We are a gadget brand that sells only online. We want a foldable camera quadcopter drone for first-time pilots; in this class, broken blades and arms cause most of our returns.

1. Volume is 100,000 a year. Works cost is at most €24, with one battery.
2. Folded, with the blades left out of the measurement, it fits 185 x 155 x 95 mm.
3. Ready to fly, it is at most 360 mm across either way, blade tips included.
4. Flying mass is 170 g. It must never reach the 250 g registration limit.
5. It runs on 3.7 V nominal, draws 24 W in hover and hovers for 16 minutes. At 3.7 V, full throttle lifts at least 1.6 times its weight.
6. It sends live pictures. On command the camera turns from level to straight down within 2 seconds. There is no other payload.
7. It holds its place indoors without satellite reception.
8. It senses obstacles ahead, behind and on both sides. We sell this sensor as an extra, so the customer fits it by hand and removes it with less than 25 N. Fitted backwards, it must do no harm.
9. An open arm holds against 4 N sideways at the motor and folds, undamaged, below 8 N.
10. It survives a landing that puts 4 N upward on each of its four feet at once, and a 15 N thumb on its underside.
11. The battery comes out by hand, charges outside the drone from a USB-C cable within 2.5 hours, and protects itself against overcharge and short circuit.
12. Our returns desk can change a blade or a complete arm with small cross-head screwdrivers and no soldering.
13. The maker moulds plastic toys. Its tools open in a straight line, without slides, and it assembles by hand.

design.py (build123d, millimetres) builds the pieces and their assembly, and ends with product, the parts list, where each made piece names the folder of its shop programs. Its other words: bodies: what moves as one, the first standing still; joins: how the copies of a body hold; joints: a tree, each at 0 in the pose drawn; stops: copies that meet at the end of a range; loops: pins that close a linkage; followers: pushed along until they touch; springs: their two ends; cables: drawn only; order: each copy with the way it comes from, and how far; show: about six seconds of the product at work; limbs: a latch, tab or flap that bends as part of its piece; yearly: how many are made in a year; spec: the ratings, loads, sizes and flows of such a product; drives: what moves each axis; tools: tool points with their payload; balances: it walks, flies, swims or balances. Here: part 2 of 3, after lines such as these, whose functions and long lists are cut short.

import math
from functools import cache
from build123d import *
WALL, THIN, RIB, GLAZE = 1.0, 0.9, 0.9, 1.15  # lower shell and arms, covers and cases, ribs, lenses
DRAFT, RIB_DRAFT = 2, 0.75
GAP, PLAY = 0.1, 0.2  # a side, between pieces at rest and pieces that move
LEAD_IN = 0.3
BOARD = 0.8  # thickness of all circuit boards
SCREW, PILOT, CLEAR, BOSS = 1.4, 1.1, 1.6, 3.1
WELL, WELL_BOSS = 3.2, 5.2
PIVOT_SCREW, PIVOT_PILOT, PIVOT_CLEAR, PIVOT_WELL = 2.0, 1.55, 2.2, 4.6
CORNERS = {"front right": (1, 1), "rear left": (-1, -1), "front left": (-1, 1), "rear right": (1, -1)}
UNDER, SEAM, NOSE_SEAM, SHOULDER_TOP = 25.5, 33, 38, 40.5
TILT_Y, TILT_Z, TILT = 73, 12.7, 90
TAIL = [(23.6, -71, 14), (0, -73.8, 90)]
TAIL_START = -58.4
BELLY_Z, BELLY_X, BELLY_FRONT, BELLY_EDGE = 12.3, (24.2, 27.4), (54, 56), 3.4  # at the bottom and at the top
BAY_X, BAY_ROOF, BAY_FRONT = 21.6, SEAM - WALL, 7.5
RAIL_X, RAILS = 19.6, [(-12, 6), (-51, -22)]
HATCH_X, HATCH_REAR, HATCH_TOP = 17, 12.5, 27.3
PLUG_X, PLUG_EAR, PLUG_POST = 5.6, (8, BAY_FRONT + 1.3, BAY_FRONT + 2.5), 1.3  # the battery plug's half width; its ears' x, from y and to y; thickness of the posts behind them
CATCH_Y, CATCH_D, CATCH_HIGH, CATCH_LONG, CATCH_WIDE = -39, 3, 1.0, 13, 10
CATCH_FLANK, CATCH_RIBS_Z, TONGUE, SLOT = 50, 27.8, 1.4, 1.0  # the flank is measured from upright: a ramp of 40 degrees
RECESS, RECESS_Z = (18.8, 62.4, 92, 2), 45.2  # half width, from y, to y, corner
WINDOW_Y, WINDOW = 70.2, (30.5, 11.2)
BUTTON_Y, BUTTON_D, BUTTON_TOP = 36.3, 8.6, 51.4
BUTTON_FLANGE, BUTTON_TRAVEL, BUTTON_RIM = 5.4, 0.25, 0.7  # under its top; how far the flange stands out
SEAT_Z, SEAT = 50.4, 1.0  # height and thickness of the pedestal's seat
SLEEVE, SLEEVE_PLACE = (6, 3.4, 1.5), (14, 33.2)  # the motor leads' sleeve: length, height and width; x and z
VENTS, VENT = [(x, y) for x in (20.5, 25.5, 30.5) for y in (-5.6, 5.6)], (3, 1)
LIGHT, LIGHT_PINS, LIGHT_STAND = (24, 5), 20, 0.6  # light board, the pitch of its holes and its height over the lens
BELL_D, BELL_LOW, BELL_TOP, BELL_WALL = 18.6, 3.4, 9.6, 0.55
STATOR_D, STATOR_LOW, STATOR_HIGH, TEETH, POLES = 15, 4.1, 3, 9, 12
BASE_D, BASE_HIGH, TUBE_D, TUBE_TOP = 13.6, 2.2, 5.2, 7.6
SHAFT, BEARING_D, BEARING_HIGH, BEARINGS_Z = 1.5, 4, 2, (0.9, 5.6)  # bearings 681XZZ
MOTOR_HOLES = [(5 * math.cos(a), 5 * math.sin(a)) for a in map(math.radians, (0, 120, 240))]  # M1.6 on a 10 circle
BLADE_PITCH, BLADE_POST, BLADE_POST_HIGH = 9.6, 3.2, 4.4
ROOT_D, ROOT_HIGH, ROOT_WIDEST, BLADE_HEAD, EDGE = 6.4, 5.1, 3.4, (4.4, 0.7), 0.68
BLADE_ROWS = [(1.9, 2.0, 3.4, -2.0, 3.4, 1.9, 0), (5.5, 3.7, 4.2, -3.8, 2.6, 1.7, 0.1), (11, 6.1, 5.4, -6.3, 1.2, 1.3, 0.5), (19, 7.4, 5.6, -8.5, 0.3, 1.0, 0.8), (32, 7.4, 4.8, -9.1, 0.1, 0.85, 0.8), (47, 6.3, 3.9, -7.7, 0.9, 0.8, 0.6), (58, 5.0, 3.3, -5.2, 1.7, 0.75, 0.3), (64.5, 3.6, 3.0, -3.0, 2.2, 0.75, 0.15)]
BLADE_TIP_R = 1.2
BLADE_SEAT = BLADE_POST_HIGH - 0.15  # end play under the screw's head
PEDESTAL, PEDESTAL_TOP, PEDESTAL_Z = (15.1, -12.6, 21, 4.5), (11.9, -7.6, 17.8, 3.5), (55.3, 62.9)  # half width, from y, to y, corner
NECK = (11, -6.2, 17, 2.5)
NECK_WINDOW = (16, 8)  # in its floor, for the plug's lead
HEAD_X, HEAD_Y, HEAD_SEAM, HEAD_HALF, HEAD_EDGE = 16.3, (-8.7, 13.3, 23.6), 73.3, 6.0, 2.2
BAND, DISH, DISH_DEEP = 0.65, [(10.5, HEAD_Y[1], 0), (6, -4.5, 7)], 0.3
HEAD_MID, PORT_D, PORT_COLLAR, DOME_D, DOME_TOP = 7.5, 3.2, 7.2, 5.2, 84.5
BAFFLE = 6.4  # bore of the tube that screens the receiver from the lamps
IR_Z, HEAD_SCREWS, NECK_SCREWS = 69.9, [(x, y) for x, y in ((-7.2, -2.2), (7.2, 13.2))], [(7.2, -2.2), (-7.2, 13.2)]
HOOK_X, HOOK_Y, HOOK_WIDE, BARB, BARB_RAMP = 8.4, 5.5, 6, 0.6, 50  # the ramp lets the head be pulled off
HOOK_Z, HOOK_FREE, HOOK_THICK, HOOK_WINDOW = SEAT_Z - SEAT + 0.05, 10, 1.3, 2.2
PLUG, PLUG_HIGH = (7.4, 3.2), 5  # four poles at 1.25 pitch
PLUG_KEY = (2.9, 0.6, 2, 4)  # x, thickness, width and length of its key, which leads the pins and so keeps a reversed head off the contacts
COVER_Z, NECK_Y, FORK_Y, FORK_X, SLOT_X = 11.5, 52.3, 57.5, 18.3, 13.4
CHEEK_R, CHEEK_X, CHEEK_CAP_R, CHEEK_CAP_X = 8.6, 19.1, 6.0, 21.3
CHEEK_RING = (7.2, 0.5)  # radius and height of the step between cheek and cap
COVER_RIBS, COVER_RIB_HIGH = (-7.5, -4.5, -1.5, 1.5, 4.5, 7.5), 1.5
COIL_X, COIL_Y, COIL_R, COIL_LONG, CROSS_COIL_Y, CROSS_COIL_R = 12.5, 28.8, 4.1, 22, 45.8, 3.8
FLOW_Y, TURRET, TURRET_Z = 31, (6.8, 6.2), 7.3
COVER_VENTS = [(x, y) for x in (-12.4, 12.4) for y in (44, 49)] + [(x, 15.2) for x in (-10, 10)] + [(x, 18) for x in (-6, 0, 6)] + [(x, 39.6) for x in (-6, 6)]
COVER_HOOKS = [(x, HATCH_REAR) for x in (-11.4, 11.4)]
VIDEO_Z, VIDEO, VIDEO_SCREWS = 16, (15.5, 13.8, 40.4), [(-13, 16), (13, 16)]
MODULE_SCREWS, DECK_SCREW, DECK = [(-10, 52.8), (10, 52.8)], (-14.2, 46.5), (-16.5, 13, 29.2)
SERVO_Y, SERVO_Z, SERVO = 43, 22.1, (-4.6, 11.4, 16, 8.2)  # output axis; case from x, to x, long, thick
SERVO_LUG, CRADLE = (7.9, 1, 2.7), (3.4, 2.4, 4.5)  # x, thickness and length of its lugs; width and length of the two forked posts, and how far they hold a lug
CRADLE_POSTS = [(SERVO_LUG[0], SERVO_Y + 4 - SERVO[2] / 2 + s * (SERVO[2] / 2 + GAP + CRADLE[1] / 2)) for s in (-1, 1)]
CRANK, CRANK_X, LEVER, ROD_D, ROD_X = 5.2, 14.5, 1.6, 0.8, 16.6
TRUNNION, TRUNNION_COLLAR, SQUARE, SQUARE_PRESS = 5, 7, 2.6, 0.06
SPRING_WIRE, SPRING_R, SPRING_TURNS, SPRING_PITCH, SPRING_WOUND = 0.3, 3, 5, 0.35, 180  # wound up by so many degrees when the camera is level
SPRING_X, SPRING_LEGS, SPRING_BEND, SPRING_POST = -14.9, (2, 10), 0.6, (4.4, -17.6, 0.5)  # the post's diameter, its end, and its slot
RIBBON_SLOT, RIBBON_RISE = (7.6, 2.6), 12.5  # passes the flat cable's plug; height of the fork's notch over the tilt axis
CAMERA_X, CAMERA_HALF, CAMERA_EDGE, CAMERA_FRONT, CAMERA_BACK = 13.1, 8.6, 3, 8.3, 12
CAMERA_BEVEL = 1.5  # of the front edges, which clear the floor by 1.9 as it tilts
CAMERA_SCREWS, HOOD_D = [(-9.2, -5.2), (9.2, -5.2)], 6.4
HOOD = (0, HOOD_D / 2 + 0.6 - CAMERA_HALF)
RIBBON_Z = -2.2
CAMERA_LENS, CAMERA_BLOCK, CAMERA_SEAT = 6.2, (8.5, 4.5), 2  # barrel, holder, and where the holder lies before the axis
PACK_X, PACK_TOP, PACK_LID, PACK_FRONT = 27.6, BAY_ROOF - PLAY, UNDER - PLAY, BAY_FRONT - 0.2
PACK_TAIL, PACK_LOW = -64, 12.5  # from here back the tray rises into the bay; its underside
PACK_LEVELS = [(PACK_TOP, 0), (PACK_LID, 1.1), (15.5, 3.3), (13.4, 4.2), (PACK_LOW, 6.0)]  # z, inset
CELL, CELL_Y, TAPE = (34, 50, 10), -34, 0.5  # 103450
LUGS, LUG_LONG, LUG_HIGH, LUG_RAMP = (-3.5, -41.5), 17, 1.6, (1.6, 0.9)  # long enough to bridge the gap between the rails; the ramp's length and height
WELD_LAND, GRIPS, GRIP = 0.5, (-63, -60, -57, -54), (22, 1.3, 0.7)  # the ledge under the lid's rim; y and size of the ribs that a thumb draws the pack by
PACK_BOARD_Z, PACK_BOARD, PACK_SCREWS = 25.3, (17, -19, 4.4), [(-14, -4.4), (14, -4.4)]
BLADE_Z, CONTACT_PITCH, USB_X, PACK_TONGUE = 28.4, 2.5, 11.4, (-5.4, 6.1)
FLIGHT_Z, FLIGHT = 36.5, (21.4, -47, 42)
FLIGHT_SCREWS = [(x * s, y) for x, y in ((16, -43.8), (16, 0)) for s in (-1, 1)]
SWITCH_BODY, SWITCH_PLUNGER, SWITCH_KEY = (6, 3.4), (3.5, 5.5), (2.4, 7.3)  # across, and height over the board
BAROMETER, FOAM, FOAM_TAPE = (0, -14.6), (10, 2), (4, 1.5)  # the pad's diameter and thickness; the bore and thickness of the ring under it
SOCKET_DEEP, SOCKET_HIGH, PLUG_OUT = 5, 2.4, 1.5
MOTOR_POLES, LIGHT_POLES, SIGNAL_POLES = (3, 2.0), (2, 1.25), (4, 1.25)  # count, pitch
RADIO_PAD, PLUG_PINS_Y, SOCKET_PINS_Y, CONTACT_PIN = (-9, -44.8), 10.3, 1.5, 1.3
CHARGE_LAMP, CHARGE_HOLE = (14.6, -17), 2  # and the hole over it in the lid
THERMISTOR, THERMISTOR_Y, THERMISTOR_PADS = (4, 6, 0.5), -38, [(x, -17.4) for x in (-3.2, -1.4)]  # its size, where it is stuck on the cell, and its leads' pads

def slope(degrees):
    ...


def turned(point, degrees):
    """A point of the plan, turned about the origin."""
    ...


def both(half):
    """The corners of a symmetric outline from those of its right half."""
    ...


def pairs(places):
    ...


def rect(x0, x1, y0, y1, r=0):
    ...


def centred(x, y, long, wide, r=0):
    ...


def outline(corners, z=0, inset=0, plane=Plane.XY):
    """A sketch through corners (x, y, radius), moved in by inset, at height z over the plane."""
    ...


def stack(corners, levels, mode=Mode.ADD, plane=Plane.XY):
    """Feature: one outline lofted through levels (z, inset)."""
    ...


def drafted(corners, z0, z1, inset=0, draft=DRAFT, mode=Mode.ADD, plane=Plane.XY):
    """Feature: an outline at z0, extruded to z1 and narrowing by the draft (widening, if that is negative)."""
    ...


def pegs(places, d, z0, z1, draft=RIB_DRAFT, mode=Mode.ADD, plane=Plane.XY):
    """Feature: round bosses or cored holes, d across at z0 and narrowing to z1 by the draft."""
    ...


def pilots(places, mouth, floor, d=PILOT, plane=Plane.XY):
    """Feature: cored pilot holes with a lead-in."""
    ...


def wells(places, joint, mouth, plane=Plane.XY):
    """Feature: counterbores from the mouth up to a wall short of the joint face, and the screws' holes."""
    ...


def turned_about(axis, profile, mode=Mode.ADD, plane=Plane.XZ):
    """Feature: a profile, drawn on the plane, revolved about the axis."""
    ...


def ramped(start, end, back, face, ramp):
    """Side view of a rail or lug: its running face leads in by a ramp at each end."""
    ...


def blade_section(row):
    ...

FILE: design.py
def make_blade_a():
    """For the rotors that turn anticlockwise, seen from above."""
    lean = slope(DRAFT)
    with BuildPart() as blade:
        loft([blade_section(row) for row in BLADE_ROWS])
        fillet(blade.faces().sort_by(Axis.X)[-1].edges().sort_by(SortBy.LENGTH)[:2], BLADE_TIP_R)
        turned_about(Axis.Z, [(0, 0), (ROOT_D / 2 - ROOT_WIDEST * lean, 0), (ROOT_D / 2, ROOT_WIDEST), (ROOT_D / 2 - (ROOT_HIGH - ROOT_WIDEST) * lean, ROOT_HIGH), (0, ROOT_HIGH)])
        pegs([(0, 0)], BLADE_POST + PLAY, 0, ROOT_HIGH, 0, Mode.SUBTRACT)
        pegs([(0, 0)], BLADE_POST + PLAY + 2 * LEAD_IN, 0, LEAD_IN + 0.05, 45, Mode.SUBTRACT)
        pegs([(0, 0)], BLADE_HEAD[0] + PLAY, BLADE_SEAT, ROOT_HIGH, 0, Mode.SUBTRACT)
    return blade.part


def make_blade_b():
    """For the rotors that turn clockwise."""
    with BuildPart() as blade:
        add(make_blade_a())
        mirror(about=Plane.XZ, mode=Mode.REPLACE)
    return blade.part


def make_button():
    """Flush with the roof and guided in its collar, under which the flange lies; the stem is pressed onto the switch's square key."""
    under, foot, key = BUTTON_TOP - BUTTON_FLANGE, FLIGHT_Z + BOARD + SWITCH_PLUNGER[1], centred(0, 0, SWITCH_KEY[0] - 0.02, SWITCH_KEY[0] - 0.02)
    r, lean = BUTTON_D / 2, BUTTON_FLANGE * slope(0.6)
    with BuildPart() as button:
        turned_about(Axis.Z, [(0, BUTTON_TOP), (r, BUTTON_TOP - 0.15, 0.3), (r + lean, under), (r + lean + BUTTON_RIM, under), (r + lean + BUTTON_RIM, under - THIN), (r + lean - THIN, under - THIN), (r - THIN, BUTTON_TOP - WALL), (0, BUTTON_TOP - WALL)])
        drafted(centred(0, 0, SWITCH_KEY[0] + 2 * (WALL + PLAY), SWITCH_KEY[0] + 2 * (WALL + PLAY), 1.1), foot, BUTTON_TOP - 0.8, draft=-0.6)
        drafted(key, foot, BUTTON_TOP - WALL, draft=0.55, mode=Mode.SUBTRACT)
        drafted(key, foot, foot + LEAD_IN + 0.05, -LEAD_IN, 45, Mode.SUBTRACT)
    return button.part


def port_planes():
    """One for each infrared port, its z pointing out of the head from the middle."""
    return [Plane((0, HEAD_MID, HEAD_SEAM), x_dir=(0, 0, 1), z_dir=way) for way in ((0, 1, 0), (1, 0, 0), (0, -1, 0), (-1, 0, 0))]


def head_block(way, x, y0, y1, half, wall):
    seam, face = HEAD_SEAM - way * wall, HEAD_SEAM + way * (half - wall)
    with BuildPart() as block:
        extrude(outline(both([(x - wall, seam, 0), (x - wall - half * slope(DRAFT), face, HEAD_EDGE - wall)]), -y1 - 1, plane=Plane.XZ), y1 - y0 + 2, dir=(0, -1, 0))
        drafted(rect(-x - 2, x + 2, y0, y1), seam - way, face + way, wall, mode=Mode.INTERSECT)
    return block.part


@cache
def head_body(way, wall=0):
    """The upper (+1) or lower (-1) half of the sensor head; with wall, the room inside."""
    with BuildPart() as head:
        add(head_block(way, HEAD_X, HEAD_Y[0], HEAD_Y[2] - 2, HEAD_HALF, wall))
        add(head_block(way, HEAD_X + BAND, HEAD_Y[1], HEAD_Y[2], HEAD_HALF + BAND, wall))
        if way < 0:
            drafted(rect(-NECK[0], *NECK), HEAD_SEAM - HEAD_HALF + 2, PEDESTAL_Z[1] + wall, wall)
    return head.part


def head_shell(way, wall):
    with BuildPart() as shell:
        add(head_body(way))
        for plane in port_planes():
            pegs([(0, 0)], PORT_COLLAR + 1, HEAD_X - 0.9, HEAD_X + 0.55, 42, plane=plane)
        split(bisect_by=Plane((0, 0, HEAD_SEAM), z_dir=(0, 0, way)), keep=Keep.TOP)
        add(head_body(way, wall), mode=Mode.SUBTRACT)
        for plane in port_planes():
            pegs([(0, 0)], PORT_D, HEAD_X - 3, HEAD_X + 2, 0, Mode.SUBTRACT, plane)
    return shell.part


def make_head_top():
    """Its tube stands on the board round the receiver, so that only light from outside reaches it."""
    top = HEAD_SEAM + HEAD_HALF
    with BuildPart() as shell:
        add(head_shell(1, WALL))
        drafted(both([(x, y - 0.3, r) for x, y, r in DISH]), top - WALL + GAP, top - WALL - DISH_DEEP, -0.8, 30)
        pegs(HEAD_SCREWS, BOSS, IR_Z + BOARD, top - GAP, -RIB_DRAFT)
        pegs([(0, HEAD_MID)], BAFFLE + 2 * WALL, IR_Z + BOARD, top - WALL, -0.6)
        pegs([(0, HEAD_MID)], BAFFLE, IR_Z + BOARD, top - WALL - DISH_DEEP, 0.6, Mode.SUBTRACT)
        pegs([(0, HEAD_MID)], BAFFLE + 2 * LEAD_IN, IR_Z + BOARD, IR_Z + BOARD + LEAD_IN + 0.05, 45, Mode.SUBTRACT)
        drafted(both([(x, y - 0.3, r) for x, y, r in DISH]), top, top - DISH_DEEP, draft=30, mode=Mode.SUBTRACT)
        pilots(HEAD_SCREWS, IR_Z + BOARD, IR_Z + BOARD + 4)
        pegs([(0, HEAD_MID)], DOME_D + 2 * GAP, top + 1, top - 2, 0, Mode.SUBTRACT)
    return shell.part


def neck_pins():
    return [(0, NECK[1] + 3), (0, NECK[2] - 3)]


def make_head_bottom():
    floor = PEDESTAL_Z[1]
    with BuildPart() as shell:
        add(head_shell(-1, THIN))
        pegs(HEAD_SCREWS, WELL_BOSS, IR_Z, floor + 0.8, -RIB_DRAFT)
        for x, y in HEAD_SCREWS:
            way = math.copysign(1, x)
            (a, b, c, d), r = rect(x - way * WELL_BOSS / 2, way * (NECK[0] - 0.6), y - way * WELL_BOSS / 2, NECK[1 + (x > 0)] - way * 0.6), WELL_BOSS / 2
            drafted([(*a[:2], r), b, (*c[:2], 2), d], HEAD_SEAM - HEAD_HALF + THIN, floor + 0.8, draft=-RIB_DRAFT)  # runs the boss into the neck's corner
        wells(HEAD_SCREWS, IR_Z, floor - 1)
        pegs(NECK_SCREWS, BOSS, IR_Z, floor + 0.8, -RIB_DRAFT)
        pilots(NECK_SCREWS, floor, floor + 4.8)
        pegs(neck_pins(), 1.6, floor, floor - THIN, 3)
        drafted(centred(0, HOOK_Y, *NECK_WINDOW, 1), floor - 1, floor + 2, draft=0, mode=Mode.SUBTRACT)
    return shell.part


def pedestal_body(wall=0):
    foot, top = rect(-PEDESTAL[0], *PEDESTAL), rect(-PEDESTAL_TOP[0], *PEDESTAL_TOP)
    lean = (PEDESTAL_Z[0] - SEAT_Z) * slope(DRAFT)
    with BuildPart() as body:
        loft([outline(foot, SEAT_Z - wall, wall), outline(foot, PEDESTAL_Z[0] - 0.3 * wall, wall + lean), outline(top, PEDESTAL_Z[1] - wall, 0.8 * wall)], ruled=True)
    return body.part


def hook_windows():
    """Over the barbs; the cavity shuts off through them."""
    with BuildPart() as windows:
        for s in (-1, 1):
            drafted(rect(s * HOOK_X, s * (HOOK_X + HOOK_WINDOW), HOOK_Y - HOOK_WIDE / 2 - PLAY, HOOK_Y + HOOK_WIDE / 2 + PLAY), HOOK_Z, PEDESTAL_Z[1] + 1, draft=-0.6)
    return windows.part


def make_pedestal():
    """Carries the head, holds its plug, and snaps into the roof."""
    top, tip = PEDESTAL_Z[1], HOOK_X + GAP + BARB
    barb = [(HOOK_X - HOOK_THICK, 0), (HOOK_X, 0), (tip, (tip - HOOK_X) / slope(BARB_RAMP)), (tip, 1.0), (HOOK_X - 0.4, 2.6), (HOOK_X - HOOK_THICK, 2.6)]
    with BuildPart() as pedestal:
        add(pedestal_body())
        for s in (-1, 1):
            for k in range(3):
                z = PEDESTAL_Z[0] + 1.5 + 1.6 * k
                x = PEDESTAL[0] - 0.17 - (PEDESTAL[0] - 0.17 - PEDESTAL_TOP[0]) * (z - PEDESTAL_Z[0]) / (top - PEDESTAL_Z[0])
                extrude(outline([(s * (x + 0.3), z - 0.8), (s * (x + 0.25), z + 0.35), (s * (x - 0.6), z + 0.45), (s * (x - 0.6), z - 0.8)], -HEAD_MID - 5, plane=Plane.XZ), 8, dir=(0, -1, 0))
        add(pedestal_body(THIN), mode=Mode.SUBTRACT)
        drafted(centred(0, HOOK_Y, *PLUG, 0.3), SEAT_Z + GAP, top - 0.8, -THIN - GAP - 0.15, -RIB_DRAFT)
        drafted(centred(0, HOOK_Y, *PLUG, 0.3), SEAT_Z, top + 1, -GAP - 0.05, 0.55, Mode.SUBTRACT)
        for s in (-1, 1):
            drafted(rect(s * (HOOK_X - HOOK_THICK), s * (HOOK_X + 0.1), HOOK_Y - HOOK_WIDE / 2, HOOK_Y + HOOK_WIDE / 2), HOOK_Z, top - 0.8, draft=-RIB_DRAFT)
            for y in (HOOK_Y - PLUG[1] / 2 - GAP, HOOK_Y + PLUG[1] / 2 + GAP):  # hold the hook's root square
                drafted(rect(s * (PLUG[0] / 2 + 0.6), s * (HOOK_X - 0.5), y - RIB / 2, y + RIB / 2), HOOK_Z + HOOK_FREE, top - 0.8, draft=-RIB_DRAFT)
            extrude(outline([(s * x, HOOK_Z - down) for x, down in barb], -HOOK_Y - HOOK_WIDE / 2, plane=Plane.XZ), HOOK_WIDE, dir=(0, -1, 0))
        add(hook_windows(), mode=Mode.SUBTRACT)
        pegs(NECK_SCREWS, CLEAR, top - 2, top + 1, 0, Mode.SUBTRACT)
        pegs(neck_pins(), 1.6 + GAP, top - 2, top + 1, 0, Mode.SUBTRACT)
    return pedestal.part


@cache
def pack_body(wall=0):
    """The battery's outside, which carries on the belly and the tail; with wall, the room inside."""
    levels = [(z + wall * lift, inset + wall * push) for (z, inset), (lift, push) in zip(PACK_LEVELS, ((1, 0.85), (0, 1), (0.3, 1), (0.65, 0.8), (1, 0.25)))]
    with BuildPart() as pack:
        stack(both([(PACK_X, 30, 0), (PACK_X, TAIL_START + 1.5, 0), *((x and x - 0.3, y + 0.2, r) for x, y, r in TAIL)]), levels)
        split(bisect_by=Plane((0, PACK_FRONT - wall, PACK_LID), z_dir=(0, -1, slope(DRAFT))), keep=Keep.TOP)
    return pack.part


def lid_plan(ahead=0):
    """The tray's mouth, less a gap."""
    inset = PACK_LEVELS[1][1] + THIN + PLAY + GAP
    return both([(PACK_X, PACK_FRONT - THIN - GAP + inset + ahead, 0), (PACK_X, TAIL_START + 1.5, 0), *((x and x - 0.3, y + 0.2, r) for x, y, r in TAIL)]), inset


def tray_step():
    """All that lies over the tray's rim, but for its tail, which fills the bay's mouth."""
    with BuildPart() as step:
        drafted(both([(40, 20), (40, -90), (BAY_X - 0.35, -90), (BAY_X - 0.35, PACK_TAIL)]), PACK_LID, PACK_TOP + 1, draft=-DRAFT)
    return step.part


def tray_ribs():
    """The ledge along sides and tail that the lid is welded to, and the ribs that centre the cell."""
    (plan, inset), seat = lid_plan(5), PACK_LID - WALL
    with BuildPart() as ribs:
        drafted(plan, seat, seat - 7, draft=0)
        drafted(plan, seat, seat - 7, inset + WELD_LAND, 0.6, Mode.SUBTRACT)
        for x, y in pairs([(CELL[0] / 2 + 0.7 + 5, CELL_Y + d) for d in (-18, 18)]):
            drafted(centred(x, y, 10, RIB), PACK_LOW + 4, PACK_LOW, draft=-RIB_DRAFT)
        for y in (CELL_Y - CELL[1] / 2 - 1.3, CELL_Y + CELL[1] / 2 + 2.3):
            drafted(centred(0, y, 12, RIB), PACK_LOW + 4, PACK_LOW, draft=-RIB_DRAFT)
        add(pack_body(THIN / 2), mode=Mode.INTERSECT)
    return ribs.part


def make_battery_tray():
    with BuildPart() as tray:
        add(pack_body())
        add(pack_body(THIN), mode=Mode.SUBTRACT)
        add(tray_step(), mode=Mode.SUBTRACT)
        add(tray_ribs())
        for y in GRIPS:
            drafted(centred(0, y, *GRIP[:2], 0.6), PACK_LOW, PACK_LOW - GRIP[2], draft=15)
    return tray.part


def lid_box(wall=0):
    """The lid's raised middle; with wall, the room inside. The sides, which carry the lugs, are a quarter thicker than the top."""
    with BuildPart() as box:
        drafted(both([(RAIL_X - 0.25, PACK_FRONT - THIN - 2 * GAP, 1.5), (RAIL_X - 0.25, -65.6, 4), (0, -69.6, 60)]), PACK_LID - (2 if wall else 0.5), PACK_TOP - wall, 1.25 * wall - (1.5 * slope(DRAFT) if wall else 0))
    return box.part


def lid_windows():
    """Under the lugs, and for the two sockets; the core shuts off through them."""
    low = PACK_LID - WALL - 1
    with BuildPart() as windows:
        for x, y in pairs([(RAIL_X + 0.8, y) for y in LUGS]):
            drafted(centred(x, y, 2.2, LUG_LONG + 2 * PLAY), UNDER + WALL + GAP + LUG_RAMP[1], low, draft=-RIB_DRAFT)
        drafted(centred(0, PACK_FRONT - 1.5, 11.6, 3.4), PACK_TOP - WALL - GAP, low, draft=-DRAFT)
        drafted(rect(0, PACK_BOARD[0] + PLAY, PACK_FRONT - 3.2, PACK_FRONT + PLAY), PACK_BOARD_Z + BOARD + 3.6, low, draft=-DRAFT)
    return windows.part


def make_battery_lid():
    """Its lugs run on the bay's rails, and the pip on its tongue drops into the bay's roof."""
    plan, inset = lid_plan()
    side, tip, root, lug = CATCH_WIDE / 2, CATCH_Y - 2.5, CATCH_Y + CATCH_LONG, UNDER + WALL + GAP
    with BuildPart() as lid:
        drafted(plan, PACK_LID - WALL, PACK_LID, inset, 0)
        add(lid_box())
        add(lid_box(THIN), mode=Mode.SUBTRACT)
        add(lid_windows(), mode=Mode.SUBTRACT)
        for s in (-1, 1):
            for y in LUGS:
                y0, y1, x = y - LUG_LONG / 2, y + LUG_LONG / 2, BAY_X - 0.45
                extrude(outline(ramped(y0, y1, lug + LUG_HIGH, lug, LUG_RAMP), s * (RAIL_X - 1), plane=Plane.YZ), x - RAIL_X + 1, dir=(s, 0, 0))
                drafted([(s * (x - 0.6), y1 + GAP), (s * (x + GAP), y1 + GAP), (s * (x + GAP), y1 - 1.2)], lug, lug + LUG_HIGH, draft=0, mode=Mode.SUBTRACT)
        drafted(rect(-side - 0.4, side + 0.4, tip - 0.4, root + 2.5), PACK_TOP - 0.8, PACK_TOP - TONGUE, draft=20)
        drafted(both([(0, tip), (side, tip), (side, root), (side + SLOT, root), (side + SLOT, tip - SLOT)])[1:], PACK_TOP + 1, PACK_TOP - 2, draft=0, mode=Mode.SUBTRACT)
        pegs([(0, CATCH_Y)], CATCH_D + 2 * PLAY * slope(CATCH_FLANK), PACK_TOP, PACK_TOP + CATCH_HIGH, CATCH_FLANK)
        drafted(centred(0, root + 1, 2 * RAIL_X - 2, WALL + GAP), CATCH_RIBS_Z, PACK_TOP - 0.8, draft=-RIB_DRAFT)  # with the next, holds the tongue's root square
        drafted(centred(0, root + 5.5, WALL + GAP, 9), CATCH_RIBS_Z + 0.6, PACK_TOP - 0.8, draft=-RIB_DRAFT)
        pegs(PACK_SCREWS, BOSS, PACK_BOARD_Z + BOARD, PACK_TOP - 0.8, -RIB_DRAFT)
        pilots(PACK_SCREWS, PACK_BOARD_Z + BOARD, PACK_BOARD_Z + BOARD + 3.8)
        pegs([CHARGE_LAMP], CHARGE_HOLE, PACK_TOP + 1, PACK_TOP - 2, 0, Mode.SUBTRACT)
    return lid.part


def fork_arms(way, wall):
    low = TILT_Z - CHEEK_R
    side = {1: [(BELLY_FRONT[0] + 0.1 - 4 * wall, TILT_Z - 2), (BELLY_FRONT[1] - 0.3 - 4 * wall, HATCH_TOP - wall), (FORK_Y + 1 - 0.2 * wall, HATCH_TOP - wall), (TILT_Y + 2, TILT_Z + CHEEK_R - 0.9 - 1.07 * wall), (TILT_Y + 2, TILT_Z - 2)],
            -1: [(NECK_Y - 1.5 + 1.8 * wall, TILT_Z + 2), (NECK_Y - 0.5 + 1.8 * wall, COVER_Z + 0.35), (FORK_Y + 0.3 * wall, TILT_Z - 4.8 + wall), (TILT_Y - 2, low + 0.5 + 1.04 * wall), (TILT_Y - 2, TILT_Z + 2)]}[way]
    plan = both([(FORK_X, 45), (FORK_X, 80)] if way > 0 else [(HATCH_X - 0.3, 45), (HATCH_X - 0.3, NECK_Y), (FORK_X, NECK_Y + 3), (FORK_X, 80)])
    with BuildPart() as arms:
        extrude(outline(side, -25, plane=Plane.YZ), 50, dir=(1, 0, 0))
        drafted(plan, TILT_Z - 2 * way, TILT_Z + way * 20, wall - 2 * slope(1), 1, Mode.INTERSECT)
    return arms.part


@cache
def fork_body(way, wall=0):
    """The upper (+1) or lower (-1) half of the camera's fork with its round cheeks; with wall, the room inside."""
    ring, step = CHEEK_RING
    outside = [(12, 0), (12, CHEEK_R), (CHEEK_X - 0.6, CHEEK_R), (CHEEK_X - 0.1, CHEEK_R - 0.6), (CHEEK_X - 0.06, ring), (CHEEK_X + step - 0.06, ring), (CHEEK_X + step, CHEEK_CAP_R), (CHEEK_CAP_X - 0.7, CHEEK_CAP_R), (CHEEK_CAP_X - 0.12, CHEEK_CAP_R - 0.6), (CHEEK_CAP_X, 1), (CHEEK_CAP_X, 0)]
    inside = [(12, 0), (12, CHEEK_R - wall), (FORK_X - wall - 0.2, CHEEK_R - wall), (FORK_X - wall - 0.1, CHEEK_CAP_R - wall - 0.4), (CHEEK_CAP_X - wall - 0.2, CHEEK_CAP_R - wall - 0.4), (CHEEK_CAP_X - wall - 0.1, 1), (CHEEK_CAP_X - wall - 0.1, 0)]
    with BuildPart() as fork:
        add(fork_arms(way, wall))
        for s in (-1, 1):
            turned_about(Axis((0, TILT_Y, TILT_Z), (1, 0, 0)), [(s * x, TILT_Z + r) for x, r in (inside if wall else outside)], plane=Plane.XZ.offset(-TILT_Y))
        split(bisect_by=Plane((0, 0, TILT_Z - way * wall), z_dir=(0, 0, way)), keep=Keep.TOP)
        drafted(rect(-SLOT_X, SLOT_X, FORK_Y, 95, 1.5), TILT_Z - 2 * way, TILT_Z + way * 20, 2 * slope(1) - wall, -1, Mode.SUBTRACT)
    return fork.part


def coil(r, long, grooves=()):
    """Profile of a ringed ornament, along and across its axis."""
    rings = [p for g in grooves for p in ((g - 0.45, r), (g - 0.2, r - 0.5), (g + 0.2, r - 0.5), (g + 0.45, r))]
    end = [(long / 2 - 0.55 * r, r), (long / 2 - 0.2 * r, 0.75 * r), (long / 2 - 0.03 * r, 0.35 * r), (long / 2, 0)]
    return [*((-a, b) for a, b in reversed(end)), *rings, *end]


def cover_ornaments(wall=0):
    """The three coils and the lens turret; with wall, their hollows."""
    z, grooves = COVER_Z + (TILT_Z - COVER_Z) * wall / THIN, () if wall else (-6.6, -2.2, 2.2, 6.6)
    with BuildPart() as ornaments:
        for x in (-COIL_X, COIL_X):
            turned_about(Axis((x, 0, z), (0, 1, 0)), [(COIL_Y + a, z + r) for a, r in coil(COIL_R - wall, COIL_LONG - 2 * wall, grooves)], plane=Plane.YZ.offset(x))
        turned_about(Axis((0, CROSS_COIL_Y, z), (1, 0, 0)), [(a, z + r) for a, r in coil(CROSS_COIL_R - wall, COIL_LONG - 1 - 2 * wall, grooves)], plane=Plane.XZ.offset(-CROSS_COIL_Y))
        drafted(centred(0, FLOW_Y, 2 * TURRET[0], 2 * TURRET[1], 3), TILT_Z + 1, TURRET_Z + wall, wall - 0.4, 8)
    return ornaments.part


def cable_slot():
    """The flat cable's way through the fork's rear wall, in cover and bracket; it is open at their seam."""
    plan = rect(-RIBBON_SLOT[0] / 2, RIBBON_SLOT[0] / 2, FORK_Y - 1.6, FORK_Y + 1.4)
    with BuildPart() as slot:
        stack(plan, [(TILT_Z - RIBBON_SLOT[1], 0), (TILT_Z, -0.15), (TILT_Z + RIBBON_RISE, 0)])
    return slot.part


def servo_cradle():
    """A rib under the servo and a forked post for each of its lugs; the rear post comes through the video board."""
    seat, top = SERVO_Z - SERVO[3] / 2, SERVO_Z - SERVO[3] / 2 + CRADLE[2]
    with BuildPart() as cradle:
        drafted(rect(SERVO[0] + 1, SERVO[1] - 1, VIDEO[2] + 0.7, VIDEO[2] + 0.7 + RIB), seat, COVER_Z + 0.3, draft=-RIB_DRAFT)
        for x, y in CRADLE_POSTS:
            stack(centred(x, y, *CRADLE[:2]), [(TURRET_Z, -0.16), (top - LEAD_IN, 0), (top, LEAD_IN)])
            stack(centred(x, y, SERVO_LUG[1] + GAP, 2 * CRADLE[1]), [(seat, 0), (top - LEAD_IN, -0.05), (top, -0.05 - LEAD_IN)], Mode.SUBTRACT)
        add(Pos(0, COIL_Y, COVER_Z + 0.3) * Box(40, 60, 20, align=(Align.CENTER, Align.CENTER, Align.MIN), mode=Mode.PRIVATE) + cover_ornaments(THIN / 2), mode=Mode.INTERSECT)
    return cradle.part

def make_belly_cover():
    """The ribbed plate under the video board, running forward into the lower half of the camera's fork."""
    deck = HATCH_TOP - WALL - GAP
    with BuildPart() as cover:
        drafted(both([(HATCH_X, NECK_Y + 0.6, 0), (HATCH_X, HATCH_REAR, 3)]), TILT_Z, COVER_Z, draft=0)
        add(fork_body(-1))
        add(cover_ornaments())
        split(bisect_by=Plane.XY.offset(TILT_Z), keep=Keep.BOTTOM)
        for x in COVER_RIBS:
            drafted(rect(x - 0.55, x + 0.55, HATCH_REAR + 0.5, NECK_Y + 2.6), COVER_Z + 0.3, COVER_Z - COVER_RIB_HIGH)
        drafted(rect(-5.3, 5.3, FLOW_Y - TURRET[1] - 3.5, FLOW_Y - 3), COVER_Z + 0.3, TURRET_Z + 1.6, draft=8)
        pegs([(0, FLOW_Y)], 10.2, TURRET_Z + 0.3, TURRET_Z - 0.8, 10)
        pegs([(0, FLOW_Y)], 8, TURRET_Z, TURRET_Z - 1.4, 15)
        pegs(pairs([(6, FLOW_Y)]), 3, COVER_Z, TURRET_Z - 0.5, 3)
        add(fork_body(-1, THIN), mode=Mode.SUBTRACT)
        add(cover_ornaments(THIN), mode=Mode.SUBTRACT)
        add(cable_slot(), mode=Mode.SUBTRACT)
        pegs([(TILT_Y, TILT_Z)], TRUNNION + PLAY, -SLOT_X - 1.5, SLOT_X + 1.5, 0, Mode.SUBTRACT, Plane.YZ)
        pegs([(0, FLOW_Y)], 4.4, TURRET_Z + 2, TURRET_Z - 2, 0, Mode.SUBTRACT)
        pegs([(-COIL_X, COIL_Y - COIL_LONG / 2 + 1.4)], 2.6, TILT_Z + 1, TURRET_Z - 1, 0, Mode.SUBTRACT)  # for the aerial
        for x, y in COVER_VENTS:
            drafted(centred(x, y, VENT[1], VENT[0] - 0.4), TILT_Z + 1, COVER_Z - GAP, draft=0, mode=Mode.SUBTRACT)
        pegs(VIDEO_SCREWS, BOSS, VIDEO_Z, TILT_Z - 0.3, -RIB_DRAFT)
        pilots(VIDEO_SCREWS, VIDEO_Z, VIDEO_Z - 3.7)
        pegs(pairs([(7.6, VIDEO[2] - 1.5)]), 1.8, VIDEO_Z, TILT_Z - 0.3, -RIB_DRAFT)
        pegs([DECK_SCREW], BOSS, deck, TILT_Z - 0.3, -0.6)
        pegs(MODULE_SCREWS, BOSS, deck, COVER_Z - 0.3, -0.6)
        pilots([*MODULE_SCREWS, DECK_SCREW], deck, deck - 5.6)
        add(servo_cradle())
        drafted(centred(-(SLOT_X + FORK_X) / 2, TILT_Y - SPRING_LEGS[1] + 1, FORK_X - SLOT_X - THIN, RIB), TILT_Z - SPRING_R - SPRING_WIRE / 2, TILT_Z - 5.7, draft=-RIB_DRAFT)  # the spring's leg bears on it
        for x, y in COVER_HOOKS:
            lip = BELLY_Z + WALL + GAP
            extrude(outline([(y, TILT_Z - 0.3), (y + THIN, TILT_Z - 0.3), (y + THIN, lip + THIN), (y - 1.5, lip + THIN), (y - 1.5, lip + LEAD_IN), (y - 1.1, lip), (y, lip)], x - 2, plane=Plane.YZ), 4, dir=(1, 0, 0))
    return cover.part


def deck_plan(front):
    left, right, rear = DECK
    return [(left, front), (left, DECK_SCREW[1] - 2, 1.5), (SERVO[0] - 2, DECK_SCREW[1] - 5, 1.5), (SERVO[0] - 2, rear, 1.5), (right, rear, 1.5), (right, front)]


def make_camera_bracket():
    """The upper half of the fork, and the deck that clamps the servo; two collars locate it on the cover's bosses."""
    under, (x0, x1, long, _) = HATCH_TOP - WALL - GAP, SERVO
    with BuildPart() as bracket:
        add(fork_body(1))
        add(fork_body(1, WALL), mode=Mode.SUBTRACT)
        drafted(deck_plan(FORK_Y - 0.7), under, HATCH_TOP, draft=0)
        drafted(rect(x0 + 2, x1 - 2, SERVO_Y + 7 - long, SERVO_Y + 1, 1.5), under, HATCH_TOP, draft=0, mode=Mode.SUBTRACT)
        pegs(MODULE_SCREWS, BOSS + 2 * (GAP + THIN + PLAY), under, under - 2, RIB_DRAFT)
        pegs(MODULE_SCREWS, BOSS + GAP, under, under - 2, -8, Mode.SUBTRACT)
        add(cable_slot(), mode=Mode.SUBTRACT)
        pegs([(TILT_Y, TILT_Z)], TRUNNION + PLAY, -SLOT_X - 1.5, SLOT_X + 1.5, 0, Mode.SUBTRACT, Plane.YZ)
        pegs([*MODULE_SCREWS, DECK_SCREW], CLEAR, under - 1, HATCH_TOP + 1, 0, Mode.SUBTRACT)
    return bracket.part


def camera_plan():
    x, z, e = CAMERA_X, CAMERA_HALF, CAMERA_EDGE
    return both([(x - e, -z, 1.5), (x, e - z, 1.5), (x, z - e, 1.5), (x - e, z, 1.5)])


def camera_body(way, wall=0):
    """The front (-1) or back (+1) half of the camera's housing; with wall, the room inside."""
    deep, edge = (CAMERA_BACK - 0.15 * wall, CAMERA_EDGE) if way > 0 else (CAMERA_FRONT - 0.5 * wall, CAMERA_BEVEL)
    lean = (deep - edge) * slope(DRAFT)
    with BuildPart() as body:
        stack(camera_plan(), [(-way * wall, wall), (way * (deep - edge - 0.45 * wall), wall + lean), (way * (deep - wall), lean + edge + 0.45 * wall)], plane=Plane.XZ)
    return body.part


def post_slot():
    """For the spring's inner leg, in the camera's seam."""
    post, end, wide = SPRING_POST
    with BuildPart() as slot:
        drafted(centred(0, 0, wide, 2 * post), SPRING_X + wide / 2, end - 1, draft=0, plane=Plane.YZ)
    return slot.part


def camera_half(way):
    """With half of each trunnion, and of the spring's slotted post."""
    post, end, _ = SPRING_POST
    with BuildPart() as half:
        add(camera_body(way))
        pegs([(0, 0)], TRUNNION_COLLAR, GAP - SLOT_X, SLOT_X - GAP, 0, plane=Plane.YZ)
        pegs([(0, 0)], TRUNNION, -CRANK_X, CRANK_X, 0, plane=Plane.YZ)
        pegs([(0, 0)], post, 0, end + LEAD_IN, 0, plane=Plane.YZ)
        pegs([(0, 0)], post, end + LEAD_IN, end, 45, plane=Plane.YZ)
        add(post_slot(), mode=Mode.SUBTRACT)
        split(bisect_by=Plane.XZ, keep=Keep.TOP if way > 0 else Keep.BOTTOM)
        add(camera_body(way, WALL), mode=Mode.SUBTRACT)
    return half.part


def camera_bosses(way, d):
    """The screws' bosses, run into the lower corners."""
    with BuildPart() as bosses:
        for x, z in CAMERA_SCREWS:
            drafted(rect(x - math.copysign(d / 2, x), 2 * x, 2 * z, z + d / 2, d / 2 - GAP), 0, way * CAMERA_BACK, draft=-RIB_DRAFT, plane=Plane.XZ)
        add(camera_body(way, WALL / 2), mode=Mode.INTERSECT)
    return bosses.part


def make_camera_front():
    face = -CAMERA_FRONT
    with BuildPart() as front:
        add(camera_half(-1))
        stack(centred(0, 0, SQUARE, SQUARE), [(CRANK_X, 0), (CRANK_X + 4, 0), (CRANK_X + 4 + LEAD_IN, LEAD_IN)], plane=Plane.YZ)  # the crank is pressed onto it
        drafted(camera_plan(), face, face + 0.4, CAMERA_BEVEL + 1.3, 20, Mode.SUBTRACT, Plane.XZ)  # sunk face
        pegs([(0, 0)], CAMERA_LENS + 3.4, face + 0.6, face, 20, plane=Plane.XZ)
        pegs([(0, 0)], CAMERA_LENS + 2.2, -CAMERA_SEAT, face + 1.2, -RIB_DRAFT, plane=Plane.XZ)
        pegs([(0, 0)], CAMERA_LENS + 0.15, -CAMERA_SEAT, face - 1, 0.55, Mode.SUBTRACT, Plane.XZ)
        for x, z in pairs([(CAMERA_BLOCK[0] / 2 + 0.2 + 1.4, 2.8)]):
            drafted(centred(x, z, 2.8, THIN + GAP), 0, face + 1.2, draft=-RIB_DRAFT, plane=Plane.XZ)
        add(camera_bosses(-1, BOSS))
        pilots(CAMERA_SCREWS, 0, -4.5, plane=Plane.XZ)
    return front.part


def camera_hood():
    """The arch under the flat cable's slot."""
    with BuildPart() as hood:
        pegs([HOOD], HOOD_D, CAMERA_BACK - CAMERA_EDGE - 0.5, CAMERA_BACK + 0.8, DRAFT, plane=Plane.XZ)
        add(camera_body(1, WALL), mode=Mode.SUBTRACT)
    return hood.part


def ribbon_slot():
    """Through the back wall and the hood's crown."""
    with BuildPart() as slot:
        drafted(centred(0, RIBBON_Z, *RIBBON_SLOT, 0.5), CAMERA_BACK + 1, CAMERA_BACK - 2, draft=-DRAFT, plane=Plane.XZ)
    return slot.part


def make_camera_back():
    with BuildPart() as back:
        add(camera_half(1))
        add(camera_hood())
        pegs([HOOD], HOOD_D - 2 * WALL, CAMERA_BACK - CAMERA_EDGE - 1, CAMERA_BACK + 1, DRAFT, Mode.SUBTRACT, Plane.XZ)
        add(ribbon_slot(), mode=Mode.SUBTRACT)
        pegs([(0, 2)], 2, CAMERA_BLOCK[1] - CAMERA_SEAT, CAMERA_BACK - 0.7, -RIB_DRAFT, plane=Plane.XZ)  # bears on the camera module
        add(camera_bosses(1, WELL_BOSS))
        wells(CAMERA_SCREWS, 0, CAMERA_BACK + 1, Plane.XZ)
    return back.part


# The crank and the servo's horn stand parallel, square to the rod at half tilt.
ROD_LONG = math.hypot(TILT_Y - SERVO_Y, SERVO_Z - TILT_Z)
ROD_SLOPE = math.degrees(math.atan2(SERVO_Z - TILT_Z, SERVO_Y - TILT_Y))
CRANK_PIN, ROD_HOLE = turned((CRANK, 0), ROD_SLOPE - 90 + TILT / 2), ROD_D + GAP


def lever(hub):
    """Outline of crank and horn, seen along the tilt axis."""
    with BuildSketch() as sketch:
        Circle(hub / 2)
        SlotCenterPoint((CRANK_PIN[0] / 2, CRANK_PIN[1] / 2), CRANK_PIN, 2.9)
        with Locations(CRANK_PIN):
            Circle(ROD_HOLE / 2, mode=Mode.SUBTRACT)
    return sketch.sketch


def make_tilt_crank():
    """Along z; it is pressed onto the square, up to the trunnion."""
    hub, long, socket = 5.4, 4.3, centred(0, 0, SQUARE - SQUARE_PRESS, SQUARE - SQUARE_PRESS)
    with BuildPart() as crank:
        extrude(lever(hub), LEVER)
        pegs([(0, 0)], hub - 0.1, LEVER, long, 0)
        pegs([CRANK_PIN], ROD_HOLE + 2 * LEAD_IN, LEVER, LEVER - LEAD_IN - 0.05, 45, Mode.SUBTRACT)
        drafted(socket, 0, long, draft=0, mode=Mode.SUBTRACT)
        drafted(socket, 0, LEAD_IN + 0.05, -LEAD_IN, 45, Mode.SUBTRACT)
    return crank.part


SPRING_START = math.degrees(math.asin(SPRING_BEND / (SPRING_R - SPRING_BEND)))  # the bearing at which the inner leg's bend joins the coil
SPRING_REACH = (SPRING_R - SPRING_BEND) * math.cos(math.radians(SPRING_START))  # from the axis to that bend
SPRING_COILS = SPRING_TURNS - SPRING_START / 360


def make_tilt_spring():
    """Along z; the inner leg lies across the coil, in the post's slot."""
    with BuildPart() as spring:
        with BuildLine():
            leg = Line((-SPRING_LEGS[0], 0), (SPRING_REACH, 0))
            coil = Rot(0, 0, SPRING_START) * Helix(SPRING_PITCH, SPRING_COILS * SPRING_PITCH, SPRING_R, mode=Mode.PRIVATE)
            Spline(leg @ 1, coil @ 0, tangents=(leg % 1, coil % 0), tangent_scalars=(1.3, 1.3))
            add(coil)
            Line(coil @ 1, coil @ 1 + (coil % 1) * SPRING_LEGS[1])
        with BuildSketch(Plane.YZ.offset(-SPRING_LEGS[0])):
            Circle(SPRING_WIRE / 2)
        sweep()
    return spring.part


ROD_LEG, ROD_BEND = ROD_X - CRANK_X, ROD_D
ROD_HOOK = ROD_LEG + 1.2  # the leg that reaches through the servo's horn


def make_tilt_rod():
    """A staple of wire, along x, with its legs down; the cheek keeps one end in, a screw well of the lower shell the other."""
    with BuildPart() as rod:
        with BuildLine(Plane.XZ):
            FilletPolyline((0, -ROD_LEG), (0, 0), (ROD_LONG, 0), (ROD_LONG, -ROD_HOOK), radius=ROD_BEND)
        with BuildSketch(Plane.XY.offset(-ROD_LEG)):
            Circle(ROD_D / 2)
        sweep()
    return rod.part


def contact_places(pitch):
    return [(k - 1.5) * pitch for k in range(4)]


def contact_pins(y):
    return [(x, y) for x in contact_places(CONTACT_PITCH)]


def board(plan, holes, d=CLEAR, pins=(), window=None):
    with BuildPart() as bare:
        extrude(outline(plan), BOARD)
        pegs(holes, d, 0, BOARD, 0, Mode.SUBTRACT)
        if pins:
            pegs(pins, CONTACT_PIN, 0, BOARD, 0, Mode.SUBTRACT)
        if window:
            drafted(window, 0, BOARD, draft=0, mode=Mode.SUBTRACT)
    return bare.part


FLIGHT_PLAN = rect(-FLIGHT[0], *FLIGHT, 3)
VIDEO_PLAN, VIDEO_WINDOW = rect(-VIDEO[0], *VIDEO, 1), centred(*CRADLE_POSTS[0], CRADLE[0] + 0.8, CRADLE[1] + 0.8, 0.6)
PACK_PLAN = [*rect(-PACK_BOARD[0], *PACK_BOARD[:2], PACK_TONGUE[1], 0.8)[:3], (*PACK_TONGUE, 0.6), (PACK_TONGUE[0], PACK_BOARD[2], 1), (-PACK_BOARD[0], PACK_BOARD[2], 0.8)]
IR_PLAN = [(-11.5, -4.7, 3), (11.5, -4.7, 3), (11.5, 19, 6), (-11.5, 19, 9)]
LIGHT_PLAN, LIGHT_HOLES, LIGHT_HOLE = centred(0, 0, *LIGHT, 1), pairs([(LIGHT_PINS / 2, 0)]), 1.4


def make_flight_board():
    return board(FLIGHT_PLAN, FLIGHT_SCREWS, pins=contact_pins(PLUG_PINS_Y))


def make_video_board():
    return board(VIDEO_PLAN, VIDEO_SCREWS, window=VIDEO_WINDOW)


def make_pack_board():
    return board(PACK_PLAN, PACK_SCREWS, pins=contact_pins(SOCKET_PINS_Y))


def make_infrared_board():
    return board(IR_PLAN, HEAD_SCREWS)


def make_light_board():
    return board(LIGHT_PLAN, LIGHT_HOLES, LIGHT_HOLE)


# Bought parts


def make_motor_base():
    """Three feet and the bearing tube; the leads leave between two feet, toward -x."""
    with BuildPart() as base:
        with BuildSketch():
            with PolarLocations(2.5, 3):
                SlotCenterToCenter(5, BASE_D - 10)
        extrude(amount=BASE_HIGH)
        turned_about(Axis.Z, [(0, 0), (3.3, 0), (3.3, BASE_HIGH), (TUBE_D / 2 + 0.4, BASE_HIGH + 0.3), (TUBE_D / 2 + 0.4, STATOR_LOW), (TUBE_D / 2, STATOR_LOW), (TUBE_D / 2, TUBE_TOP), (0, TUBE_TOP)])
        pegs([(0, 0)], BEARING_D - 1.2, 0, TUBE_TOP, 0, Mode.SUBTRACT)
        pegs([(0, 0)], BEARING_D, 0, BEARINGS_Z[0] + BEARING_HIGH, 0, Mode.SUBTRACT)
        pegs([(0, 0)], BEARING_D, BEARINGS_Z[1], TUBE_TOP, 0, Mode.SUBTRACT)
        pegs(MOTOR_HOLES, 1.6, 0, BASE_HIGH, 0, Mode.SUBTRACT)
    return base.part


def make_motor_stator():
    with BuildPart() as stator:
        with BuildSketch(Plane.XY.offset(STATOR_LOW)):
            Circle(STATOR_D / 2)
            Circle(STATOR_D / 2 - 0.6, mode=Mode.SUBTRACT)
            with PolarLocations(STATOR_D / 2, TEETH, 180 / TEETH):
                Rectangle(2, 1.1, mode=Mode.SUBTRACT)
            with PolarLocations(5, TEETH):
                Rectangle(4.2, 1.3)
            Circle(TUBE_D / 2 + 0.9)
            Circle(TUBE_D / 2, mode=Mode.SUBTRACT)
        extrude(amount=STATOR_HIGH)
    return stator.part


def make_motor_winding():
    """Nine coils, and the ring of their crossings underneath."""
    with BuildPart() as winding:
        for k in range(TEETH):
            plane = Plane.YZ.rotated((0, 0, k * 360 / TEETH))
            stack(centred(0, STATOR_LOW + STATOR_HIGH / 2, 3.9, STATOR_HIGH + 2.2, 1.6), [(3.7, 0.7), (5.6, 0.05), (6.5, 0)], plane=plane)
        turned_about(Axis.Z, rect(4.4, 5.4, STATOR_LOW - 1.3, STATOR_LOW - 0.4, 0.3))
        add(make_motor_stator(), mode=Mode.SUBTRACT)
    return winding.part


def make_motor_bearing():
    with BuildPart() as bearing:
        r0, r1, h = SHAFT / 2, BEARING_D / 2, BEARING_HIGH
        face = [(r0, 0), (r0 + 0.3, 0), (r0 + 0.3, 0.15), (r1 - 0.35, 0.15), (r1 - 0.35, 0), (r1, 0)]
        turned_about(Axis.Z, [*face, *((r, h - z) for r, z in reversed(face))])
    return bearing.part


def make_motor_bell():
    r, posts = BELL_D / 2, pairs([(BLADE_PITCH / 2, 0)])
    with BuildPart() as bell:
        turned_about(Axis.Z, [(SHAFT / 2, TUBE_TOP), (1.05, TUBE_TOP), (2.2, BELL_TOP - 0.9), (r - BELL_WALL, BELL_TOP - 0.9), (r - BELL_WALL, BELL_LOW), (r, BELL_LOW), (r, BELL_TOP - 0.4), (r - 0.4, BELL_TOP), (SHAFT / 2, BELL_TOP)])
        with BuildSketch(Plane.XY.offset(BELL_TOP)):
            with PolarLocations(5.8, 2, 58), Locations(Rot(0, 0, 90)):
                SlotOverall(4.9, 3.7)
            with PolarLocations(5.8, 2, 122), Locations(Rot(0, 0, 90)):
                SlotOverall(4.9, 3.7)
        extrude(amount=-1, mode=Mode.SUBTRACT)
        pegs(posts, BLADE_POST, BELL_TOP, BELL_TOP + BLADE_POST_HIGH, 0)
        pegs(posts, 2, BELL_TOP + BLADE_POST_HIGH, BELL_TOP, 0, Mode.SUBTRACT)
    return bell.part


def make_motor_magnets():
    """Twelve poles on a bonded ring."""
    with BuildPart() as magnets:
        with BuildSketch(Plane.XY.offset(STATOR_LOW - 0.3)):
            Circle(BELL_D / 2 - BELL_WALL)
            Circle(STATOR_D / 2 + 0.2, mode=Mode.SUBTRACT)
            with PolarLocations(STATOR_D / 2, POLES):
                Rectangle(1.9, 0.6, mode=Mode.SUBTRACT)
        extrude(amount=STATOR_HIGH + 0.6)
    return magnets.part


def make_motor_shaft():
    with BuildPart() as shaft:
        r, groove = SHAFT / 2, BEARINGS_Z[0]
        turned_about(Axis.Z, [(0, 0.1), (r, 0.1), (r, groove - 0.3), (r - 0.15, groove - 0.3), (r - 0.15, groove), (r, groove), (r, BELL_TOP + 0.1), (r - 0.2, BELL_TOP + 0.3), (0, BELL_TOP + 0.3)])
    return shaft.part


def make_motor_clip():
    with BuildPart() as clip:
        with BuildSketch(Plane.XY.offset(BEARINGS_Z[0] - 0.3)):
            Circle(1.45)
            Circle(SHAFT / 2 - 0.15, mode=Mode.SUBTRACT)
            with Locations((1, 0)):
                Rectangle(2, 1, mode=Mode.SUBTRACT)
        extrude(amount=0.3)
    return clip.part


def screw(d, long, head, high, tip, flat=False):
    """Cross-head screw: the shank points to -z from the face that bears."""
    crown = [(head / 2, high - 0.15), (head / 2 - 0.15, high)] if flat else [(head / 2, 0.58 * high), (0.34 * head, high)]
    with BuildPart() as part:
        turned_about(Axis.Z, [(0, -long), (tip[0] / 2, -long), (d / 2, tip[1] - long), (d / 2, 0), (head / 2, 0), *crown, (0, high)])
        for plane in (Plane.XZ, Plane.YZ):
            extrude(outline(both([(0.55 * d, high), (0.15 * d, high - 0.5 * d)]), plane=plane), 0.11 * d, both=True, mode=Mode.SUBTRACT)
    return part.part


def make_short_screw():
    return screw(SCREW, 4, 2.7, 1.16, (0.3, 1.12))


def make_shell_screw():
    return screw(SCREW, 5, 2.7, 1.16, (0.3, 1.12))


def make_bracket_screw():
    return screw(SCREW, 6, 2.7, 1.16, (0.3, 1.12))


def make_pivot_screw():
    return screw(PIVOT_SCREW, 6, 3.8, 1.66, (0.4, 1.6))


def make_motor_screw():
    return screw(1.6, 4, 3.2, 1.3, (1.2, 0.2))


def make_blade_screw():
    return screw(2, 3.5, *BLADE_HEAD, (1.6, 0.2), flat=True)


def make_servo_case():
    """The output's axis is x."""
    (x0, x1, long, thick), (x, lug, reach) = SERVO, SERVO_LUG
    with BuildPart() as case:
        drafted(rect(4 - long, 4, -thick / 2, thick / 2, 0.5), x0, x1, draft=0, plane=Plane.YZ)
        drafted(rect(4 - long - reach, 4 + reach, -thick / 2, thick / 2, 0.5), x - lug / 2, x + lug / 2, draft=0, plane=Plane.YZ)
        pegs([(0, 0)], thick - 0.6, x1, x1 + 1.8, 0, plane=Plane.YZ)
        pegs([(-4, 0)], 3.6, x1, x1 + 1.8, 0, plane=Plane.YZ)
        pegs([(5.4, 0), (2.6 - long, 0)], 1.3, x - lug, x + lug, 0, Mode.SUBTRACT, Plane.YZ)
        pegs([(0, 0)], 3.1, x1 - 2, x1 + 1.8, 0, Mode.SUBTRACT, Plane.YZ)
    return case.part


def make_servo_horn():
    with BuildPart() as horn:
        extrude(Plane.YZ.offset(CRANK_X) * lever(4.6), LEVER)
        pegs([CRANK_PIN], ROD_HOLE + 2 * LEAD_IN, CRANK_X + LEVER, CRANK_X + LEVER - LEAD_IN - 0.05, 45, Mode.SUBTRACT, Plane.YZ)
        pegs([(0, 0)], 3, SERVO[1] - 2, CRANK_X, 0, plane=Plane.YZ)
        pegs([(0, 0)], 4.6, SERVO[1] + 1.9, CRANK_X, 0, plane=Plane.YZ)
    return horn.part


def camera_module(block, deep, barrel, long):
    """Sensor holder behind z = 0, lens barrel before it."""
    with BuildPart() as module:
        drafted(centred(0, 0, block, block, 0.4), -deep, 0, draft=0)
        turned_about(Axis.Z, [(0, 0), (barrel / 2, 0), (barrel / 2, long - 0.3), (barrel / 2 - 0.3, long), (0.36 * barrel, long), (0.2 * barrel, long - 0.6), (0, long - 0.35)])
    return module.part


def make_front_camera():
    return camera_module(*CAMERA_BLOCK, CAMERA_LENS - 0.1, CAMERA_FRONT - CAMERA_SEAT - 0.2)


def make_flow_camera():
    return camera_module(6.5, 6, 4, VIDEO_Z - 6 - TURRET_Z + 1)


def make_cell():
    with BuildPart() as cell:
        extrude(outline(centred(0, CELL[2] / 2, CELL[0], CELL[2], 2.5), -CELL[1] / 2, plane=Plane.XZ), CELL[1], dir=(0, -1, 0))
    return cell.part


def make_thermistor():
    with BuildPart() as film:
        drafted(centred(0, 0, *THERMISTOR[:2], 0.5), 0, THERMISTOR[2], draft=0)
    return film.part


TAPE_PLAN = centred(0, 0, 24, 40, 2)


def make_cell_tape():
    with BuildPart() as tape:
        extrude(outline(TAPE_PLAN), TAPE)
    return tape.part


def make_barometer_tape():
    """Sticky on both faces; it stands round the sensor and clear of it."""
    with BuildPart() as tape:
        pegs([(0, 0)], FOAM[0], 0, FOAM_TAPE[1], 0)
        pegs([(0, 0)], FOAM_TAPE[0], 0, FOAM_TAPE[1], 0, Mode.SUBTRACT)
    return tape.part


def make_barometer_foam():
    """Open cells, with no adhesive: the sensor breathes through it."""
    with BuildPart() as foam:
        pegs([(0, 0)], FOAM[0], 0, FOAM[1], 0)
    return foam.part


def make_battery_plug():
    """Hangs under the flight board, with an ear on each side for the shell's pocket; its blades point to -y."""
    with BuildPart() as plug:
        drafted(rect(-PLUG_X, PLUG_X, BAY_FRONT + 0.3, BAY_FRONT + 5.3), BLADE_Z - 2.1, FLIGHT_Z, draft=0)
        drafted(rect(-PLUG_EAR[0], *PLUG_EAR), BLADE_Z - 2.1, SEAM, draft=0)
        pegs(contact_pins(PLUG_PINS_Y), CONTACT_PIN - 0.2, FLIGHT_Z, FLIGHT_Z + 2 * BOARD, 0)
    return plug.part


def make_battery_blade():
    with BuildPart() as blade:
        extrude(outline([(0, -1.2, 0), (0, 1.2, 0), (-5, 1.2, 1), (-5, -1.2, 1)], -0.25, plane=Plane.YZ), 0.5, dir=(1, 0, 0))
    return blade.part


def make_battery_socket():
    low = PACK_BOARD_Z + BOARD
    with BuildPart() as socket:
        drafted(rect(-5.6, 5.6, PACK_FRONT - 8, PACK_FRONT - GAP), low, 2 * BLADE_Z - low - GAP, draft=0)
        pegs(contact_pins(SOCKET_PINS_Y), CONTACT_PIN - 0.2, low, low - 2 * BOARD, 0)
        for x in contact_places(CONTACT_PITCH):
            drafted(rect(x - 0.25, x + 0.25, PACK_FRONT - 5.2, PACK_FRONT), BLADE_Z - 1.5, BLADE_Z + 1.5, draft=0, mode=Mode.SUBTRACT)
    return socket.part


def make_head_plug():
    with BuildPart() as plug:
        drafted(centred(0, 0, *PLUG, 0.3), 0, PLUG_HIGH, draft=0)
        pegs([(x, 0) for x in contact_places(1.25)], 0.45, 0, -3, 0)
        drafted(centred(PLUG_KEY[0], 0, *PLUG_KEY[1:3]), 0, -PLUG_KEY[3], draft=0)
    return plug.part


def make_head_socket():
    with BuildPart() as socket:
        drafted(centred(0, 0, *PLUG, 0.3), -PLUG_HIGH, 0, draft=0)
        pegs([(x, 0) for x in contact_places(1.25)], 0.5, 0, -3.5, 0, Mode.SUBTRACT)
        drafted(centred(PLUG_KEY[0], 0, *PLUG_KEY[1:3]), 0, -PLUG_HIGH, -GAP, 0, Mode.SUBTRACT)
    return socket.part


def wire_socket(poles, pitch):
    """Side entry, keyed; its mouth is at the origin and faces +x."""
    with BuildPart() as socket:
        drafted(rect(-SOCKET_DEEP, 0, -poles * pitch / 2 - 1.1, poles * pitch / 2 + 1.1), 0, SOCKET_HIGH, draft=0)
        add(wire_plug(poles, pitch), mode=Mode.SUBTRACT)
    return socket.part


def wire_plug(poles, pitch):
    with BuildPart() as plug:
        drafted(rect(-3.5, PLUG_OUT, -poles * pitch / 2 - 0.4, poles * pitch / 2 + 0.4), 0.4, SOCKET_HIGH - 0.4, draft=0)
        drafted(rect(-3.5, PLUG_OUT, pitch / 2, pitch), SOCKET_HIGH - 0.4, SOCKET_HIGH, draft=0)
    return plug.part


def make_motor_socket():
    return wire_socket(*MOTOR_POLES)


def make_motor_plug():
    return wire_plug(*MOTOR_POLES)


def make_light_socket():
    return wire_socket(*LIGHT_POLES)


def make_light_plug():
    return wire_plug(*LIGHT_POLES)


def make_signal_socket():
    return wire_socket(*SIGNAL_POLES)


def make_signal_plug():
    return wire_plug(*SIGNAL_POLES)


def make_wire_sleeve():
    """Shrunk onto a motor's three leads; along x."""
    with BuildPart() as sleeve:
        with BuildSketch(Plane.YZ):
            SlotOverall(*SLEEVE[1:], rotation=90)
            SlotOverall(SLEEVE[1] - 0.5, SLEEVE[2] - 0.5, rotation=90, mode=Mode.SUBTRACT)
        extrude(amount=SLEEVE[0] / 2, both=True)
    return sleeve.part


EMITTER_TIP, EMITTER_LEGS = HEAD_X - 0.1, HEAD_X - 6.6


def make_emitter():
    """A 3 mm infrared lamp pointing along z, its legs bent down (-x) onto the board."""
    drop = HEAD_SEAM - IR_Z - BOARD
    with BuildPart() as lamp:
        turned_about(Axis.Z, [(0, EMITTER_TIP - 5.2), (1.9, EMITTER_TIP - 5.2), (1.9, EMITTER_TIP - 4.2), (1.5, EMITTER_TIP - 4.2), (1.5, EMITTER_TIP, 1.45), (0, EMITTER_TIP)])
        for y in (-1.27, 1.27):
            extrude(outline([(0.25, EMITTER_TIP - 5), (-0.25, EMITTER_TIP - 5), (-0.25, EMITTER_LEGS + 0.25), (-drop, EMITTER_LEGS + 0.25), (-drop, EMITTER_LEGS - 0.25), (0.25, EMITTER_LEGS - 0.25)], y - 0.25, plane=Plane.XZ), 0.5, dir=(0, -1, 0))
    return lamp.part


def make_receiver():
    """Infrared receiver in a dark dome, on three bent legs; z = 0 is the board."""
    top, under = DOME_TOP - IR_Z - BOARD, HEAD_SEAM + HEAD_HALF - WALL - DISH_DEEP - IR_Z - BOARD
    with BuildPart() as receiver:
        turned_about(Axis.Z, [(0, under - 1.1), (3, under - 1.1), (3, under - 0.1), (DOME_D / 2, under - 0.1), (DOME_D / 2, top, DOME_D / 2 - 0.05), (0, top)])
        for x in (-1.9, 0, 1.9):
            drafted(centred(x, 0, 0.5, 0.5), 0, under - 1, draft=0)
            drafted(rect(x - 0.25, x + 0.25, -0.25, 2), 0, 0.4, draft=0)
    return receiver.part


def make_switch_body():
    with BuildPart() as body:
        drafted(centred(0, 0, SWITCH_BODY[0], SWITCH_BODY[0], 0.4), 0, SWITCH_BODY[1], draft=0)
        pegs([(0, 0)], SWITCH_PLUNGER[0] + GAP, SWITCH_BODY[1], SWITCH_BODY[1] - 2 - BUTTON_TRAVEL, 0, Mode.SUBTRACT)
    return body.part


def make_switch_plunger():
    with BuildPart() as plunger:
        pegs([(0, 0)], SWITCH_PLUNGER[0], SWITCH_BODY[1] - 2, SWITCH_PLUNGER[1], 0)
        drafted(centred(0, 0, SWITCH_KEY[0], SWITCH_KEY[0]), SWITCH_PLUNGER[1], SWITCH_KEY[1], draft=0)
    return plunger.part


# Places
HANDED = {1: list(CORNERS)[:2], -1: list(CORNERS)[2:]}  # A: the rotor turns anticlockwise, seen from above; B: clockwise
DOWN, ALONG_X = Rot(180, 0, 0), Plane.YZ.location
TILT_AXIS, SERVO_AXIS = Pos(0, TILT_Y, TILT_Z), Pos(0, SERVO_Y, SERVO_Z)
WINDOW_PLACE = Pos(0, WINDOW_Y, RECESS_Z - THIN) * DOWN
